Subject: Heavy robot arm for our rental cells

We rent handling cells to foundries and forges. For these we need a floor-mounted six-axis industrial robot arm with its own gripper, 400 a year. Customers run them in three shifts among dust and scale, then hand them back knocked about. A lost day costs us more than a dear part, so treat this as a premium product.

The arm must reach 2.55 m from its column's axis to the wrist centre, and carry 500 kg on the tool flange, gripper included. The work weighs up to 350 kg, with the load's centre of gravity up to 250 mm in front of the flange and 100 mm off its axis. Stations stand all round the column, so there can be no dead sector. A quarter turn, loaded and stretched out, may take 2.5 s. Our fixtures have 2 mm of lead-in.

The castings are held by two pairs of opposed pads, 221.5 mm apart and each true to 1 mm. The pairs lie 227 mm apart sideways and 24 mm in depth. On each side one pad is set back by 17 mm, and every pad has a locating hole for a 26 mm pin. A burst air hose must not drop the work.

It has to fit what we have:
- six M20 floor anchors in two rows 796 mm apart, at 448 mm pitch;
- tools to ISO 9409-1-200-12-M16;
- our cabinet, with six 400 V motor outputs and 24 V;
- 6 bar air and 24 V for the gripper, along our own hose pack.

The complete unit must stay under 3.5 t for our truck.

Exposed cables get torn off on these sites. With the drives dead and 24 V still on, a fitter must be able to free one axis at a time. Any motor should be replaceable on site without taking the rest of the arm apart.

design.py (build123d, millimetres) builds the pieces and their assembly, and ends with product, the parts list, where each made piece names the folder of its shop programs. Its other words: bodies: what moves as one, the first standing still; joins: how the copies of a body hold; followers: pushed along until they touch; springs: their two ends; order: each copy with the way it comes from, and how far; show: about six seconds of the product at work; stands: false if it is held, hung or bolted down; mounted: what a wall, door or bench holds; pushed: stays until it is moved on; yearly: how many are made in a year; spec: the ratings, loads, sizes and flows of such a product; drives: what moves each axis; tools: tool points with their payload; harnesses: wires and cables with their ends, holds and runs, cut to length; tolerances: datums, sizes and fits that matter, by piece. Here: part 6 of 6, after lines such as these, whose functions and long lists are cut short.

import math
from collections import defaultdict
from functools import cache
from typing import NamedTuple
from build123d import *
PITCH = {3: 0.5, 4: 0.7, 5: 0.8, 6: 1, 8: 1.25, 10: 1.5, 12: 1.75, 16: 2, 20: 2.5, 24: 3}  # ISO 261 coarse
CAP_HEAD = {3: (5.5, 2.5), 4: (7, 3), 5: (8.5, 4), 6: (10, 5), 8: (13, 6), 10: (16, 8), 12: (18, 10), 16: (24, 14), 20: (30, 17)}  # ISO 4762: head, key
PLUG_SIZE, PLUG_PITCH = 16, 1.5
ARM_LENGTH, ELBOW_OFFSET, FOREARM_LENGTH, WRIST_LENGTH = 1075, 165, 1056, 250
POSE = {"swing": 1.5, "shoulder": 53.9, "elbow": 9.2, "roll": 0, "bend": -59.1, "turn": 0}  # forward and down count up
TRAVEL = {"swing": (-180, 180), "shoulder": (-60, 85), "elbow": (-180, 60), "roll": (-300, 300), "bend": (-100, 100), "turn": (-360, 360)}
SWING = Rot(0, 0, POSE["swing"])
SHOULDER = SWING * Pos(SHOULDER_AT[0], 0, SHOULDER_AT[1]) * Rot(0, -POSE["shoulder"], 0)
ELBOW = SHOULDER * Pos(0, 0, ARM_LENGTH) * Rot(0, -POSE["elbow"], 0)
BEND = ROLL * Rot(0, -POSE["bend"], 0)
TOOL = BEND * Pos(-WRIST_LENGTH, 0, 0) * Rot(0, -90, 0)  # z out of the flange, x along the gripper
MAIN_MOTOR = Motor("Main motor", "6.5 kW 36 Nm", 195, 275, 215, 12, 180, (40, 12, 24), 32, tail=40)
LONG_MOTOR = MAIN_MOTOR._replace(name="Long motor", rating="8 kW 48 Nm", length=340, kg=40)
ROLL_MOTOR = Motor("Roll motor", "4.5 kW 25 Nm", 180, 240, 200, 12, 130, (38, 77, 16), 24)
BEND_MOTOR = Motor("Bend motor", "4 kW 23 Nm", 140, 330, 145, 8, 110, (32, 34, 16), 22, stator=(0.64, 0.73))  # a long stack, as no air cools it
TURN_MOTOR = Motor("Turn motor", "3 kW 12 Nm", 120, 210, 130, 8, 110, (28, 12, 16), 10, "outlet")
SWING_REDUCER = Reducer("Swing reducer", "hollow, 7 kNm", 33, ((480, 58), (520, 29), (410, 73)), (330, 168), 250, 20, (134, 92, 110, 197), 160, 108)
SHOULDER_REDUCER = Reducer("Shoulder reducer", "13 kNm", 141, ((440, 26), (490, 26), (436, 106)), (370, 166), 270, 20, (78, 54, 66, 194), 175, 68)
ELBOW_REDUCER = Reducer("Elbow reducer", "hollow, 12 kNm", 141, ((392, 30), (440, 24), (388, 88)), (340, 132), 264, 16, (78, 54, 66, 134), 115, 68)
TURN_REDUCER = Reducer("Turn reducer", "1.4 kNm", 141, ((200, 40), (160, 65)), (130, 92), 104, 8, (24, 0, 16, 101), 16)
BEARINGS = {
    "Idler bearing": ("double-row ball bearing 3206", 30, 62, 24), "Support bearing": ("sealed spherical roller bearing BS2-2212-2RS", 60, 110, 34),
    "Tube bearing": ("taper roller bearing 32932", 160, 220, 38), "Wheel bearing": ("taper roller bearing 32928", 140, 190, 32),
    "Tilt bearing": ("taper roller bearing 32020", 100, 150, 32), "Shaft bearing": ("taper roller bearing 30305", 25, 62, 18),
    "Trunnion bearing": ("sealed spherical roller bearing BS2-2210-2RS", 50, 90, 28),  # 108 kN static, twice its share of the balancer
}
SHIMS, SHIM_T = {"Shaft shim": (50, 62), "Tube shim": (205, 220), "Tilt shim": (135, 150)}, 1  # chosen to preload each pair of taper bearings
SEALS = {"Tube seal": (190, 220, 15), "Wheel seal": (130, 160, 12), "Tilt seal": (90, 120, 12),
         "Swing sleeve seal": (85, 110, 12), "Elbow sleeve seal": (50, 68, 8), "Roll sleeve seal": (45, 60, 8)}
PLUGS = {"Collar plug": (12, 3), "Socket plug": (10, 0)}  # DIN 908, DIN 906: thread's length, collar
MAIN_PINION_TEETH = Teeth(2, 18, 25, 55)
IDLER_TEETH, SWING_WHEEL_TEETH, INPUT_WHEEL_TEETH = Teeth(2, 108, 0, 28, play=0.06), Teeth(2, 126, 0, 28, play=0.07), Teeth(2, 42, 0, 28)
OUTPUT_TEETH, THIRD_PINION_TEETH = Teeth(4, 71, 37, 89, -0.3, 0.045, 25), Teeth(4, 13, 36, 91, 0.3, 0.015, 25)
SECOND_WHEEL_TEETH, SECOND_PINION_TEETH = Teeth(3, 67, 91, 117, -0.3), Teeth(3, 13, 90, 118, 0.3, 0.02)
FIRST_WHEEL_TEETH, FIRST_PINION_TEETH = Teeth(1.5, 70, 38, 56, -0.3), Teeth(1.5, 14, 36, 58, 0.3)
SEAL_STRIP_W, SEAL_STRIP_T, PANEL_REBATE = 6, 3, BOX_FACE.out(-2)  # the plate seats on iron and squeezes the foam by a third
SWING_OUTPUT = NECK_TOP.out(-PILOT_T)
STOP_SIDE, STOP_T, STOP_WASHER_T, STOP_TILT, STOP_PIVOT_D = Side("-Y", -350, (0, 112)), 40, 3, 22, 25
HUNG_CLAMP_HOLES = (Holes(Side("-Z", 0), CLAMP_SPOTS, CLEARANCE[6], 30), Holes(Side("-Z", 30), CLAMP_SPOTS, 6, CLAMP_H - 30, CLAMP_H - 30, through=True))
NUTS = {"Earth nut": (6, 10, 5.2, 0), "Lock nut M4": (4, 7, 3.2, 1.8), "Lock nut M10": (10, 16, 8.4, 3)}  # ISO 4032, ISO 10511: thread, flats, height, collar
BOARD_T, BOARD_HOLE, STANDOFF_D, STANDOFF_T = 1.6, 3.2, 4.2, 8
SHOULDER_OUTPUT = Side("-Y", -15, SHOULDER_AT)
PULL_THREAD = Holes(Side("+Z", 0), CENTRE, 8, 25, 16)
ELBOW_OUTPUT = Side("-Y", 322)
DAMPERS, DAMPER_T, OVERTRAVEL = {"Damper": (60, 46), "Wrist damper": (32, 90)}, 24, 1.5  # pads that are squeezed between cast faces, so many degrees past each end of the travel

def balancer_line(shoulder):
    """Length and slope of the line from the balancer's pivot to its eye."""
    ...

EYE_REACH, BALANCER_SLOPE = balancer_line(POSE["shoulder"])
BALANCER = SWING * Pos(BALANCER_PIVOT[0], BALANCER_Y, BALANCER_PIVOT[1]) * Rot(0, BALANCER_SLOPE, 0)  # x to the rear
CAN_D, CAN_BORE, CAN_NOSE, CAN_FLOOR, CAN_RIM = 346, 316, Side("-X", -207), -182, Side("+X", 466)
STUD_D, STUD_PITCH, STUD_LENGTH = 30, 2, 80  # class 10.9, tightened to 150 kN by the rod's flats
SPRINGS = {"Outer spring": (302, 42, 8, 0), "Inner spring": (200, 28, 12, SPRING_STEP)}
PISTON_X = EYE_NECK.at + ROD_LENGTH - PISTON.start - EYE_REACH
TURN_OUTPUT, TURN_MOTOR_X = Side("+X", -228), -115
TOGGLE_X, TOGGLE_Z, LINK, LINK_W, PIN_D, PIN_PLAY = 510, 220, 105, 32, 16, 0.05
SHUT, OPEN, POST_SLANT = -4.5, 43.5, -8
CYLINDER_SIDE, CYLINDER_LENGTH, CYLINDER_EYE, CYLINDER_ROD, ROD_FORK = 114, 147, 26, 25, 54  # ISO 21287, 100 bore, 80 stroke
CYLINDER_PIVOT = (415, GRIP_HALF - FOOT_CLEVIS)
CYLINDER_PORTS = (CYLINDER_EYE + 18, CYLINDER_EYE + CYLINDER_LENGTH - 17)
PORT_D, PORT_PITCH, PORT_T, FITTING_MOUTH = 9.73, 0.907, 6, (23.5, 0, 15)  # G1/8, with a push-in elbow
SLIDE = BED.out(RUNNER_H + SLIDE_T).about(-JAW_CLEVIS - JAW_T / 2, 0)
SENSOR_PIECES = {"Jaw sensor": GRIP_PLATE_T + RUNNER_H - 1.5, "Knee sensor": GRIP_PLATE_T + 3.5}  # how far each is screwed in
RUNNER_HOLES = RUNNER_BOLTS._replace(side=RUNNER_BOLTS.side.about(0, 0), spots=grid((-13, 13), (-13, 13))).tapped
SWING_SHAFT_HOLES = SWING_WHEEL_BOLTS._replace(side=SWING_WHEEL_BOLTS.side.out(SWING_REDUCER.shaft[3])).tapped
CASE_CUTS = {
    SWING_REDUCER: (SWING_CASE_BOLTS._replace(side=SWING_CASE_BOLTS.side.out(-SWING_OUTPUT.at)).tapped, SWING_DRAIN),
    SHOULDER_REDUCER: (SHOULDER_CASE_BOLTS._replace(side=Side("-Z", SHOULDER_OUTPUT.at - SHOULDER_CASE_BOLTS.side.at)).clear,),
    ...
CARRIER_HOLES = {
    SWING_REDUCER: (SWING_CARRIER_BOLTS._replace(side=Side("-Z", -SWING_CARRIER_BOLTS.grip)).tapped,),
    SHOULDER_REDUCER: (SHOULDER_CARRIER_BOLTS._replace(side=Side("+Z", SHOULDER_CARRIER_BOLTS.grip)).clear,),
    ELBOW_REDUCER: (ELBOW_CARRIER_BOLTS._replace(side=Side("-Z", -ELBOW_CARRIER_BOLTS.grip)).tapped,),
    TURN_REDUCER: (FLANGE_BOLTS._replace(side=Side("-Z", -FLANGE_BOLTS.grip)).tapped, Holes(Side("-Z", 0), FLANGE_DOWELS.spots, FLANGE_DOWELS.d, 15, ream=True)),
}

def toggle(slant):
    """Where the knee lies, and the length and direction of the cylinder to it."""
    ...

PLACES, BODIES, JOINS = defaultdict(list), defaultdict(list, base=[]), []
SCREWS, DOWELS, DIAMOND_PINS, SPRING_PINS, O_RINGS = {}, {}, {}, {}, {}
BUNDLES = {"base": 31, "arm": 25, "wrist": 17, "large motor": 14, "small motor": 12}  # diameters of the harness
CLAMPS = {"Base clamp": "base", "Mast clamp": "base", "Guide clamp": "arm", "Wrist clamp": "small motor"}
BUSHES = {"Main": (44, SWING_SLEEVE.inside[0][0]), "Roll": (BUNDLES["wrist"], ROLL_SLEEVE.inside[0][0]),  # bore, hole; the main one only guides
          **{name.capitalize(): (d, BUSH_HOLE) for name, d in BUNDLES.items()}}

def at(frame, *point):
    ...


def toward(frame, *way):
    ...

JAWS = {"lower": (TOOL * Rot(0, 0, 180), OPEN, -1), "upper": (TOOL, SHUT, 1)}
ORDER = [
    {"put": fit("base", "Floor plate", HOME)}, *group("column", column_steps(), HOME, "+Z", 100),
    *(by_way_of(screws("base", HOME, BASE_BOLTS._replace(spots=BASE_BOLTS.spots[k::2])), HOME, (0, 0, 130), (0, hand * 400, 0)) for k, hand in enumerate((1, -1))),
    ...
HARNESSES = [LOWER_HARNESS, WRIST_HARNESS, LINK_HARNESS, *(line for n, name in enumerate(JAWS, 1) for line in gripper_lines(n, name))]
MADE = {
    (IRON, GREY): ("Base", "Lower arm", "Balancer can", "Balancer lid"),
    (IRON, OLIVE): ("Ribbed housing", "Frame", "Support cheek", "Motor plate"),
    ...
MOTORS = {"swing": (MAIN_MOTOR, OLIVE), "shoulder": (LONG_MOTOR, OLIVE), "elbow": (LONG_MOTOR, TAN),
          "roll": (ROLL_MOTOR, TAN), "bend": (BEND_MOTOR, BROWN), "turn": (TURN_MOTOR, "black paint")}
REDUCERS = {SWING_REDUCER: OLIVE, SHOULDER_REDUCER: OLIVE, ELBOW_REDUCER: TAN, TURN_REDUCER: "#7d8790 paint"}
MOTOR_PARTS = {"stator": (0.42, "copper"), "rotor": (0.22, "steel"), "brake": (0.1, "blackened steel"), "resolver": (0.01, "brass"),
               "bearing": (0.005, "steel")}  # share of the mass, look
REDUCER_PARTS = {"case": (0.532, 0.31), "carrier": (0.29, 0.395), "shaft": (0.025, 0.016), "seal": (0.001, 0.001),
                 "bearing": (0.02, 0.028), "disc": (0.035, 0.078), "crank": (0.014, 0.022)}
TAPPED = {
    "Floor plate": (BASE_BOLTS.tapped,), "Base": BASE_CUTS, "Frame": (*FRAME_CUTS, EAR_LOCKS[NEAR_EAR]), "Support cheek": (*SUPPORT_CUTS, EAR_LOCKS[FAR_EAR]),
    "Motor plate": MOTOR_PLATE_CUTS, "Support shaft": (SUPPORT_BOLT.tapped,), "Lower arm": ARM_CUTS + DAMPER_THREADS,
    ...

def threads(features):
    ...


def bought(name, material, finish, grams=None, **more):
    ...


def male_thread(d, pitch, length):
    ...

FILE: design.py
def piece_list():
    pieces = {name: {"folder": name.lower().replace(" ", "_"), "material": material, "finish": finish} for (material, finish), names in MADE.items() for name in names}
    for name, features in TAPPED.items():
        pieces[name]["threads"] = threads(features)
    for axis, (motor, paint) in MOTORS.items():
        sold_as = f"AC servo motor 400 V {motor.rating}, {motor.side} frame, with 24 V brake and resolver"
        for part, share in (("case", 0.19), ("cap", 0.04)):
            pieces[f"{axis.capitalize()} motor {part}"] = bought(sold_as, "aluminium", paint, 1000 * share * motor.kg)
        for part, (share, look) in (MOTOR_PARTS | {motor.wiring: (0.002, "dark grey plastic")}).items():
            pieces[f"{motor.name} {part}"] = bought(sold_as, "steel", look, 1000 * share * motor.kg)
    for reducer, paint in REDUCERS.items():
        sold_as = f"cycloidal reducer {reducer.ratio}:1, {reducer.rating} at 15 rpm, with main bearings"
        for part, shares in REDUCER_PARTS.items():
            look = {"case": ("steel", paint), "seal": ("rubber", "black rubber")}.get(part, ("steel", "ground steel"))
            pieces[f"{reducer.name} {part}"] = bought(sold_as, *look, 1000 * shares[reducer in (SHOULDER_REDUCER, ELBOW_REDUCER)] * reducer.kg)
        pieces[f"{reducer.name} case"]["threads"] = threads(CASE_CUTS[reducer])
        pieces[f"{reducer.name} carrier"]["threads"] = threads(CARRIER_HOLES[reducer])
    pieces["Turn reducer key"] = bought(pieces["Turn reducer shaft"]["bought"], "steel", "steel", 5)
    for name, (kind, bore, d, width) in BEARINGS.items():
        for part in ("outer ring", "inner ring"):
            pieces[f"{name} {part}"] = bought(f"{kind}, {bore} x {d} x {width}", "bearing steel 100Cr6", "ground steel")
    pieces |= {name: bought(f"rotary shaft seal {bore} x {d} x {width}, type A, FKM", "rubber", "black rubber") for name, (bore, d, width) in SEALS.items()}
    pieces |= {name: {"bought": f"{'ISO4762' if size in CAP_HEAD else 'ISO4017'} M{size}x{length}"} for name, (size, length) in SCREWS.items()}
    pieces |= {name: bought(f"hardened dowel pin {d} m6 x {length}, steel, ISO 8734", "hardened steel, 60 HRC", "ground steel") for name, (d, length) in DOWELS.items()}
    pieces |= {name: bought(f"hardened diamond locating pin {d} m6 x {length}, steel, straight", "hardened steel, 60 HRC", "ground steel") for name, (d, length) in DIAMOND_PINS.items()}
    pieces |= {name: bought(f"slotted spring pin ISO 8752 {d} x {length}, heavy duty", "spring steel", "blackened steel") for name, (d, length) in SPRING_PINS.items()}
    pieces |= {name: {"bought": f"{'ISO10511' if collar else 'ISO4032'} M{size}"} for name, (size, _, _, collar) in NUTS.items()}
    pieces |= {name: {"bought": f"ORING {bore}x{cord}"} for name, (bore, cord) in O_RINGS.items()}
    pieces |= {name: bought(f"shim ring {bore} x {d} x {SHIM_T}, steel, from a set in steps of 0.05", "steel", "ground steel") for name, (bore, d) in SHIMS.items()}
    for name, (length, collar) in PLUGS.items():
        kind = "screw plug DIN908 M16x1.5 with captive FKM seal" if collar else "taper screw plug DIN906 M16x1.5"
        pieces[name] = bought(f"{kind}, steel, hexagon socket 8", "steel", "zinc steel", threads=male_thread(PLUG_SIZE, PLUG_PITCH, length))
    pieces |= {f"{name} cable bush": bought(f"split rubber cable grommet, {bore} x {hole}", "rubber", "black rubber") for name, (bore, hole) in BUSHES.items()}
    pieces |= {name: bought(f"cable clamp DIN 3015, {BUNDLES[bundle]} bore", "PP", "black plastic") for name, bundle in CLAMPS.items()}
    pieces |= {name: bought("inductive proximity sensor M12x1 with lock nut, 24 V PNP, 4 mm on all metals", "brass", "nickel", 30, threads=male_thread(12, 1, screwed_in))
               for name, screwed_in in SENSOR_PIECES.items()}
    pieces["Base clamp"]["threads"], pieces["Swing reducer shaft"]["threads"] = threads(HUNG_CLAMP_HOLES), threads((SWING_SHAFT_HOLES,))
    cylinder = "compact air cylinder ISO 21287 100 x 80, with rear eye and rod fork"
    ports = [{"male": False, "d": PORT_D, "pitch": PORT_PITCH, "from": [x, 0, -CYLINDER_SIDE / 2], "to": [x, 0, PORT_T + 0.5 - CYLINDER_SIDE / 2]} for x in CYLINDER_PORTS]
    return pieces | {
        "Third key": bought("parallel key DIN 6885 A 12 x 8 x 25", "steel", "steel"), "Second key": bought("parallel key DIN 6885 A 8 x 7 x 18", "steel", "steel"),
        "Rod bush": bought("wrapped bush 55 x 60 x 30, PTFE-lined", "bronze", "bronze"),
        "Rod wiper": bought("rod wiper 55 x 65 x 7/10, nitrile in a steel case", "rubber", "black rubber"),
        "Input key": bought("parallel key DIN 6885-3 A 10 x 6 x 40", "steel", "steel"),
        "Pinion bearing outer ring": bought("needle roller bearing NK 42/20 without inner ring, 42 x 52 x 20", "bearing steel 100Cr6", "ground steel"),
        "Eye stud": bought(f"stud bolt DIN 976 M{STUD_D}x{STUD_PITCH} x {STUD_LENGTH}, steel 10.9, rolled thread", "steel", "blackened steel", threads=male_thread(STUD_D, STUD_PITCH, STUD_LENGTH)),
        "Lock screw": bought("dog-point set screw ISO 4028 M10 x 40, steel 45H, hexagon socket 5", "steel", "blackened steel", threads=male_thread(10, PITCH[10], 35)),
        "Grease nipple": bought("grease nipple DIN 71412 A M8x1, steel", "steel", "zinc steel", threads=male_thread(8, 1, 5.5)),
        "Pull dowel": bought("hardened pull dowel 16 m6 x 50 with M8 thread and air flat, steel, ISO 8735", "hardened steel, 60 HRC", "ground steel", threads=threads((PULL_THREAD,))),
        "Tilt shield": bought("Nilos ring 32020 XAV", "steel", "zinc steel"),
        "Standoff": {"bought": f"STANDOFF M3x{STANDOFF_T}"},
        "Eye washer": bought("large washer ISO 7093, 25 x 72 x 5", "steel", "zinc steel"),
        **{name: bought(f"polyurethane buffer pad {max(size)} x {min(size)} x {DAMPER_T}, bonded to a steel back", "rubber", "#c9cacc rubber") for name, size in DAMPERS.items()},
        "Power socket": bought("heavy-duty bulkhead socket, size 16 B, 32 poles and earth, 500 V 16 A", "aluminium", "grey paint", 320),
        "Signal socket": bought("M23 flange socket, 12 poles", "brass", "nickel", 60), "Button cap": bought("silicone sealing cap for a push button, 12", "silicone", "black rubber"),
        "Friction washer": bought("polyurethane washer 25 x 50 x 3", "rubber", "black rubber"),
        "Tube plug": bought("tube plug 80 x 80 x 4", "HDPE", "grey plastic"), "Blanking plug": bought("ribbed sealing plug for a 20 hole, nitrile", "rubber", "black rubber"),
        "Panel seal": bought(f"self-adhesive sealing strip {SEAL_STRIP_W} x {SEAL_STRIP_T}, closed-cell nitrile foam", "foam", "black rubber"),
        "Bonded seal": bought("bonded seal M6, 6.7 x 11 x 1, nitrile, 400 bar", "steel", "zinc steel"),
        "Earth lock washer": bought("serrated lock washer DIN 6798 A 6.4", "steel", "zinc steel"),
        "Hose grommet": bought("push-in rubber grommet 22 x 18", "rubber", "black rubber"),
        "Rail": bought("profile rail 15, 220 long", "steel", "blackened steel"),
        "Runner": bought("ball carriage for profile rail 15", "steel", "steel", 180, threads=threads((RUNNER_HOLES,))),
        "Air cylinder": bought(cylinder, "aluminium", "#8d3563 paint", 2650, threads=ports), "Piston rod": bought(cylinder, "steel", "steel", 1320),
        "Disc spring": bought("disc spring DIN 2093 A, 40 x 20.4 x 2.25, 6500 N", "spring steel 51CrV4", "blackened steel", 16),
        "Spring seat": bought("hardened thrust washer 20 x 42 x 2", "hardened steel, 60 HRC", "ground steel"), "Pin washer": bought("large washer ISO 7093, 8.4 x 24 x 2", "steel", "zinc steel"),
        "Hose elbow": bought("push-in elbow G1/8, 8 mm tube, 10 bar", "brass", "nickel", 14, threads=male_thread(PORT_D, PORT_PITCH, PORT_T)),
        "Valve block": bought("valve terminal 24 V with M12 supply socket, two bistable 5/2 solenoid valves with pilot check valves, and four sensor inputs",
                              "aluminium", "dark grey paint", 800),
    }


def hinge(name, on, moves, frame, way, **more):
    return {"name": name, "type": "hinge", "on": on, "moves": moves, "at": at(frame, 0, 0, 0), "axis": toward(frame, way), **more}


def slide(name, on, moves, frame, way, ends):
    return hinge(name, on, moves, frame, way, type="slide", range=[round(min(ends), 2), round(max(ends), 2)])


def mechanism():
    links = ("base", "frame", "lower arm", "upper arm", "forearm", "wrist", "tool")
    axes = ((SWING * SWING_OUTPUT.place(), "+Z"), (SHOULDER * Pos(0, SHOULDER_OUTPUT.at), "-Y"), (ELBOW * Pos(0, ELBOW_OUTPUT.at), "-Y"),
            (ELBOW * Pos(0, 0, ELBOW_OFFSET), "-X"), (BEND, "-Y"), (BEND * Pos(TURN_OUTPUT.at, 0), "-X"))
    joints = [hinge(name, links[k], links[k + 1], *axes[k], range=[round(end - POSE[name], 1) for end in TRAVEL[name]]) for k, name in enumerate(TRAVEL)]
    couples, stops = [], []

    def geared(name, on, drive, follower, driver, **more):
        piece, _, number = follower.rpartition("-")
        joints.append(hinge(name, on, name, PLACES[piece][int(number) - 1], "+Z"))
        couples.append({"follows": name, "drive": drive, "between": [follower, driver], **more})

    for axis, on, reducer in (("swing", "frame", SWING_REDUCER), ("shoulder", "frame", SHOULDER_REDUCER), ("elbow", "upper arm", ELBOW_REDUCER)):
        geared(f"{axis} input", on, axis, f"{reducer.name} shaft-1", f"{reducer.name} carrier-1", ratio=reducer.ratio, unit=True)
    geared("turn rotor", "wrist", "turn", "Turn reducer shaft-1", "Turn reducer carrier-1", ratio=TURN_REDUCER.ratio, unit=True)
    geared("swing idler", "frame", "swing input", "Idler-1", "Swing wheel-1", ratio=-SWING_WHEEL_TEETH.count / IDLER_TEETH.count)
    geared("swing rotor", "frame", "swing idler", "Main pinion-1", "Idler-1", ratio=IDLER_TEETH.count / MAIN_PINION_TEETH.count)
    geared("shoulder rotor", "frame", "shoulder input", "Main pinion-2", "Input wheel-1", ratio=INPUT_WHEEL_TEETH.count / MAIN_PINION_TEETH.count)
    geared("elbow rotor", "upper arm", "elbow input", "Elbow pinion-1", "Input wheel-2", ratio=INPUT_WHEEL_TEETH.count / MAIN_PINION_TEETH.count)
    for n, (axis, on, sense) in enumerate((("roll", "upper arm", 1), ("bend", "forearm", -1)), 1):
        geared(f"{axis} third shaft", on, axis, f"Third pinion-{n}", f"Output wheel-{n}", ratio=sense * OUTPUT_TEETH.count / THIRD_PINION_TEETH.count)
        geared(f"{axis} second shaft", on, f"{axis} third shaft", f"Second pinion-{n}", f"Second wheel-{n}", ratio=-SECOND_WHEEL_TEETH.count / SECOND_PINION_TEETH.count)
        geared(f"{axis} rotor", on, f"{axis} second shaft", f"First pinion-{n}", f"First wheel-{n}", ratio=-FIRST_WHEEL_TEETH.count / FIRST_PINION_TEETH.count)

    lines = [balancer_line(angle) for angle in range(TRAVEL["shoulder"][0] - 1, TRAVEL["shoulder"][1] + 2)]
    joints += [hinge("balancer pivot", "frame", "balancer", BALANCER, "+Y", range=[round(f(slope for _, slope in lines) - BALANCER_SLOPE + more, 1) for f, more in ((min, -1), (max, 1))]),
               slide("balancer stroke", "balancer", "balancer rod", BALANCER * Pos(CAN_NOSE.at, 0), "-X", [reach - EYE_REACH for reach, _ in lines]),
               hinge("stop pin", "base", "stop pin", STOP_SIDE.place(), "+Z", range=[-STOP_TILT, STOP_TILT], holds_by=["Friction washer-1", "Stop pin-1"])]
    loops = [{"between": ["balancer rod", "lower arm"], "at": at(BALANCER, -EYE_REACH, 0, 0), "axis": toward(SWING, "+Y")}]
    for n, (name, (unit, slant, _)) in enumerate(JAWS.items(), 1):
        (knee, length, _), ends = toggle(slant), (toggle(SHUT), toggle(OPEN))
        level = unit * Pos(0, 0, TOGGLE_Z)
        joints += [hinge(f"{name} cylinder", "tool", f"{name} cylinder", level * Pos(*CYLINDER_PIVOT), "+Z"),
                   slide(f"{name} clamp", f"{name} cylinder", f"{name} rod", PLACES["Piston rod"][n - 1], "+X", [end[1] - length for end in ends]),
                   hinge(f"{name} links", "tool", f"{name} links", level * Pos(TOGGLE_X, 0), "+Z"),
                   hinge(f"{name} knee", f"{name} links", f"{name} push link", level * Pos(*knee), "+Z"),
                   slide(f"{name} jaw", "tool", f"{name} jaw", level * Pos(2 * knee[0] - TOGGLE_X + SLIDE.centre[0], 0), "+X", [2 * (end[0][0] - knee[0]) for end in (toggle(0), *ends)])]
        loops += [{"between": [f"{name} rod", f"{name} links"], "at": at(level, *knee, 0), "axis": toward(unit, "+Z")},
                  {"between": [f"{name} push link", f"{name} jaw"], "at": at(level, 2 * knee[0] - TOGGLE_X, 0, 0), "axis": toward(unit, "+Z")}]
        stops += [{"joint": f"{name} clamp", "at": round(end[1] - length, 2), "between": [f"Piston rod-{n}", f"Air cylinder-{n}"]} for end in ends]
    return {"joints": joints, "couples": couples, "loops": loops, "stops": stops}


def drive(axis, motor, number, rated, peak, speed):
    return {"joint": axis, "by": [f"{motor.name} stator-{number}", f"{motor.name} rotor-{number}"], "rated": rated, "peak": peak, "speed": speed, "brake": True}


def reach(seconds, swing=0, shoulder=0, elbow=0, roll=0, turn=0, shut=False):
    stroke = round(toggle(SHUT)[1] - toggle(OPEN)[1], 2)
    return {"move": {"swing": swing, "shoulder": shoulder, "elbow": elbow, "roll": roll, "bend": -shoulder - elbow, "turn": turn,
                     "upper clamp": 0 if shut else -stroke, "lower clamp": stroke if shut else 0}, "seconds": seconds}


product = {
    "name": "Six-axis heavy-duty robot arm with toggle gripper",
    "yearly": 400,
    "pieces": piece_list(),
    "bodies": dict(BODIES),
    "joins": JOINS,
    **mechanism(),
    "followers": [{"joint": "stop pin", "between": ["Stop pin-1", "Ribbed housing-1"], "pushed": True}],
    "springs": [{"copy": f"{name}-1", "from": ["balancer", at(BALANCER, CAN_FLOOR + seat, 0, 0)], "to": ["balancer rod", at(BALANCER, PISTON_X - seat, 0, 0)]}
                for name, (*_, seat) in SPRINGS.items()],
    # Rated: motor torque times ratio (231, 329, 329, 141, 141, 141), less 15 % in a reducer and 6 % in a spur train, or what the reducer
    # bears if it is less: on axes 1 to 3 at top speed, on axis 6 at its mean 15 rpm. Peak: the drives' current limit. Cylinders at 6 bar.
    # At full reach the balancer takes 14.7 kN m off the shoulder; with 400 kg in the gripper motor 2 holds 12.2 kN m at most, at 40 degrees.
    # The elbow holds 10.4 kN m at most, which is 37 of its motor's 48 N m; it lifts that at 38 degrees a second without end, and at 55 for one stroke.
    "drives": [drive("swing", MAIN_MOTOR, 1, 7000, 17500, 75), drive("shoulder", LONG_MOTOR, 1, 13000, 25000, 50), drive("elbow", LONG_MOTOR, 2, 12000, 22500, 55),
               drive("roll", ROLL_MOTOR, 1, 3300, 6000, 100), drive("bend", BEND_MOTOR, 1, 3000, 6000, 100), drive("turn", TURN_MOTOR, 1, 1400, 3500, 160),
               *({"joint": f"{name} clamp", "by": [f"Air cylinder-{n}", f"Piston rod-{n}"], "rated": 4700, "peak": 4700, "speed": 150} for n, name in enumerate(JAWS, 1))],
    "tools": [{"on": "Tool flange-1", "at": at(TOOL, 0, 0, 250), "payload_kg": 400}],  # with the gripper's 120 kg, the rated 500 kg on the flange and a little more
    "tolerances": {"together": [["Frame", "Support cheek"]]},
    "harnesses": HARNESSES,
    "order": ORDER,
    "show": [reach(0.7, shoulder=6, elbow=-12), reach(0.7), reach(0.5, shut=True), reach(1.2, -20, -45, 5, shut=True),
             reach(1.6, -100, -25, -35, 60, 180, True), reach(1.4, -110, -5, -10, 0, 90, True), reach(0.5, -110, -5, -10, 0, 90), reach(1.8)],
    "stands": False,
    "mounted": ["Floor plate-1"],
    "spec": {"grams": 2850000},
}
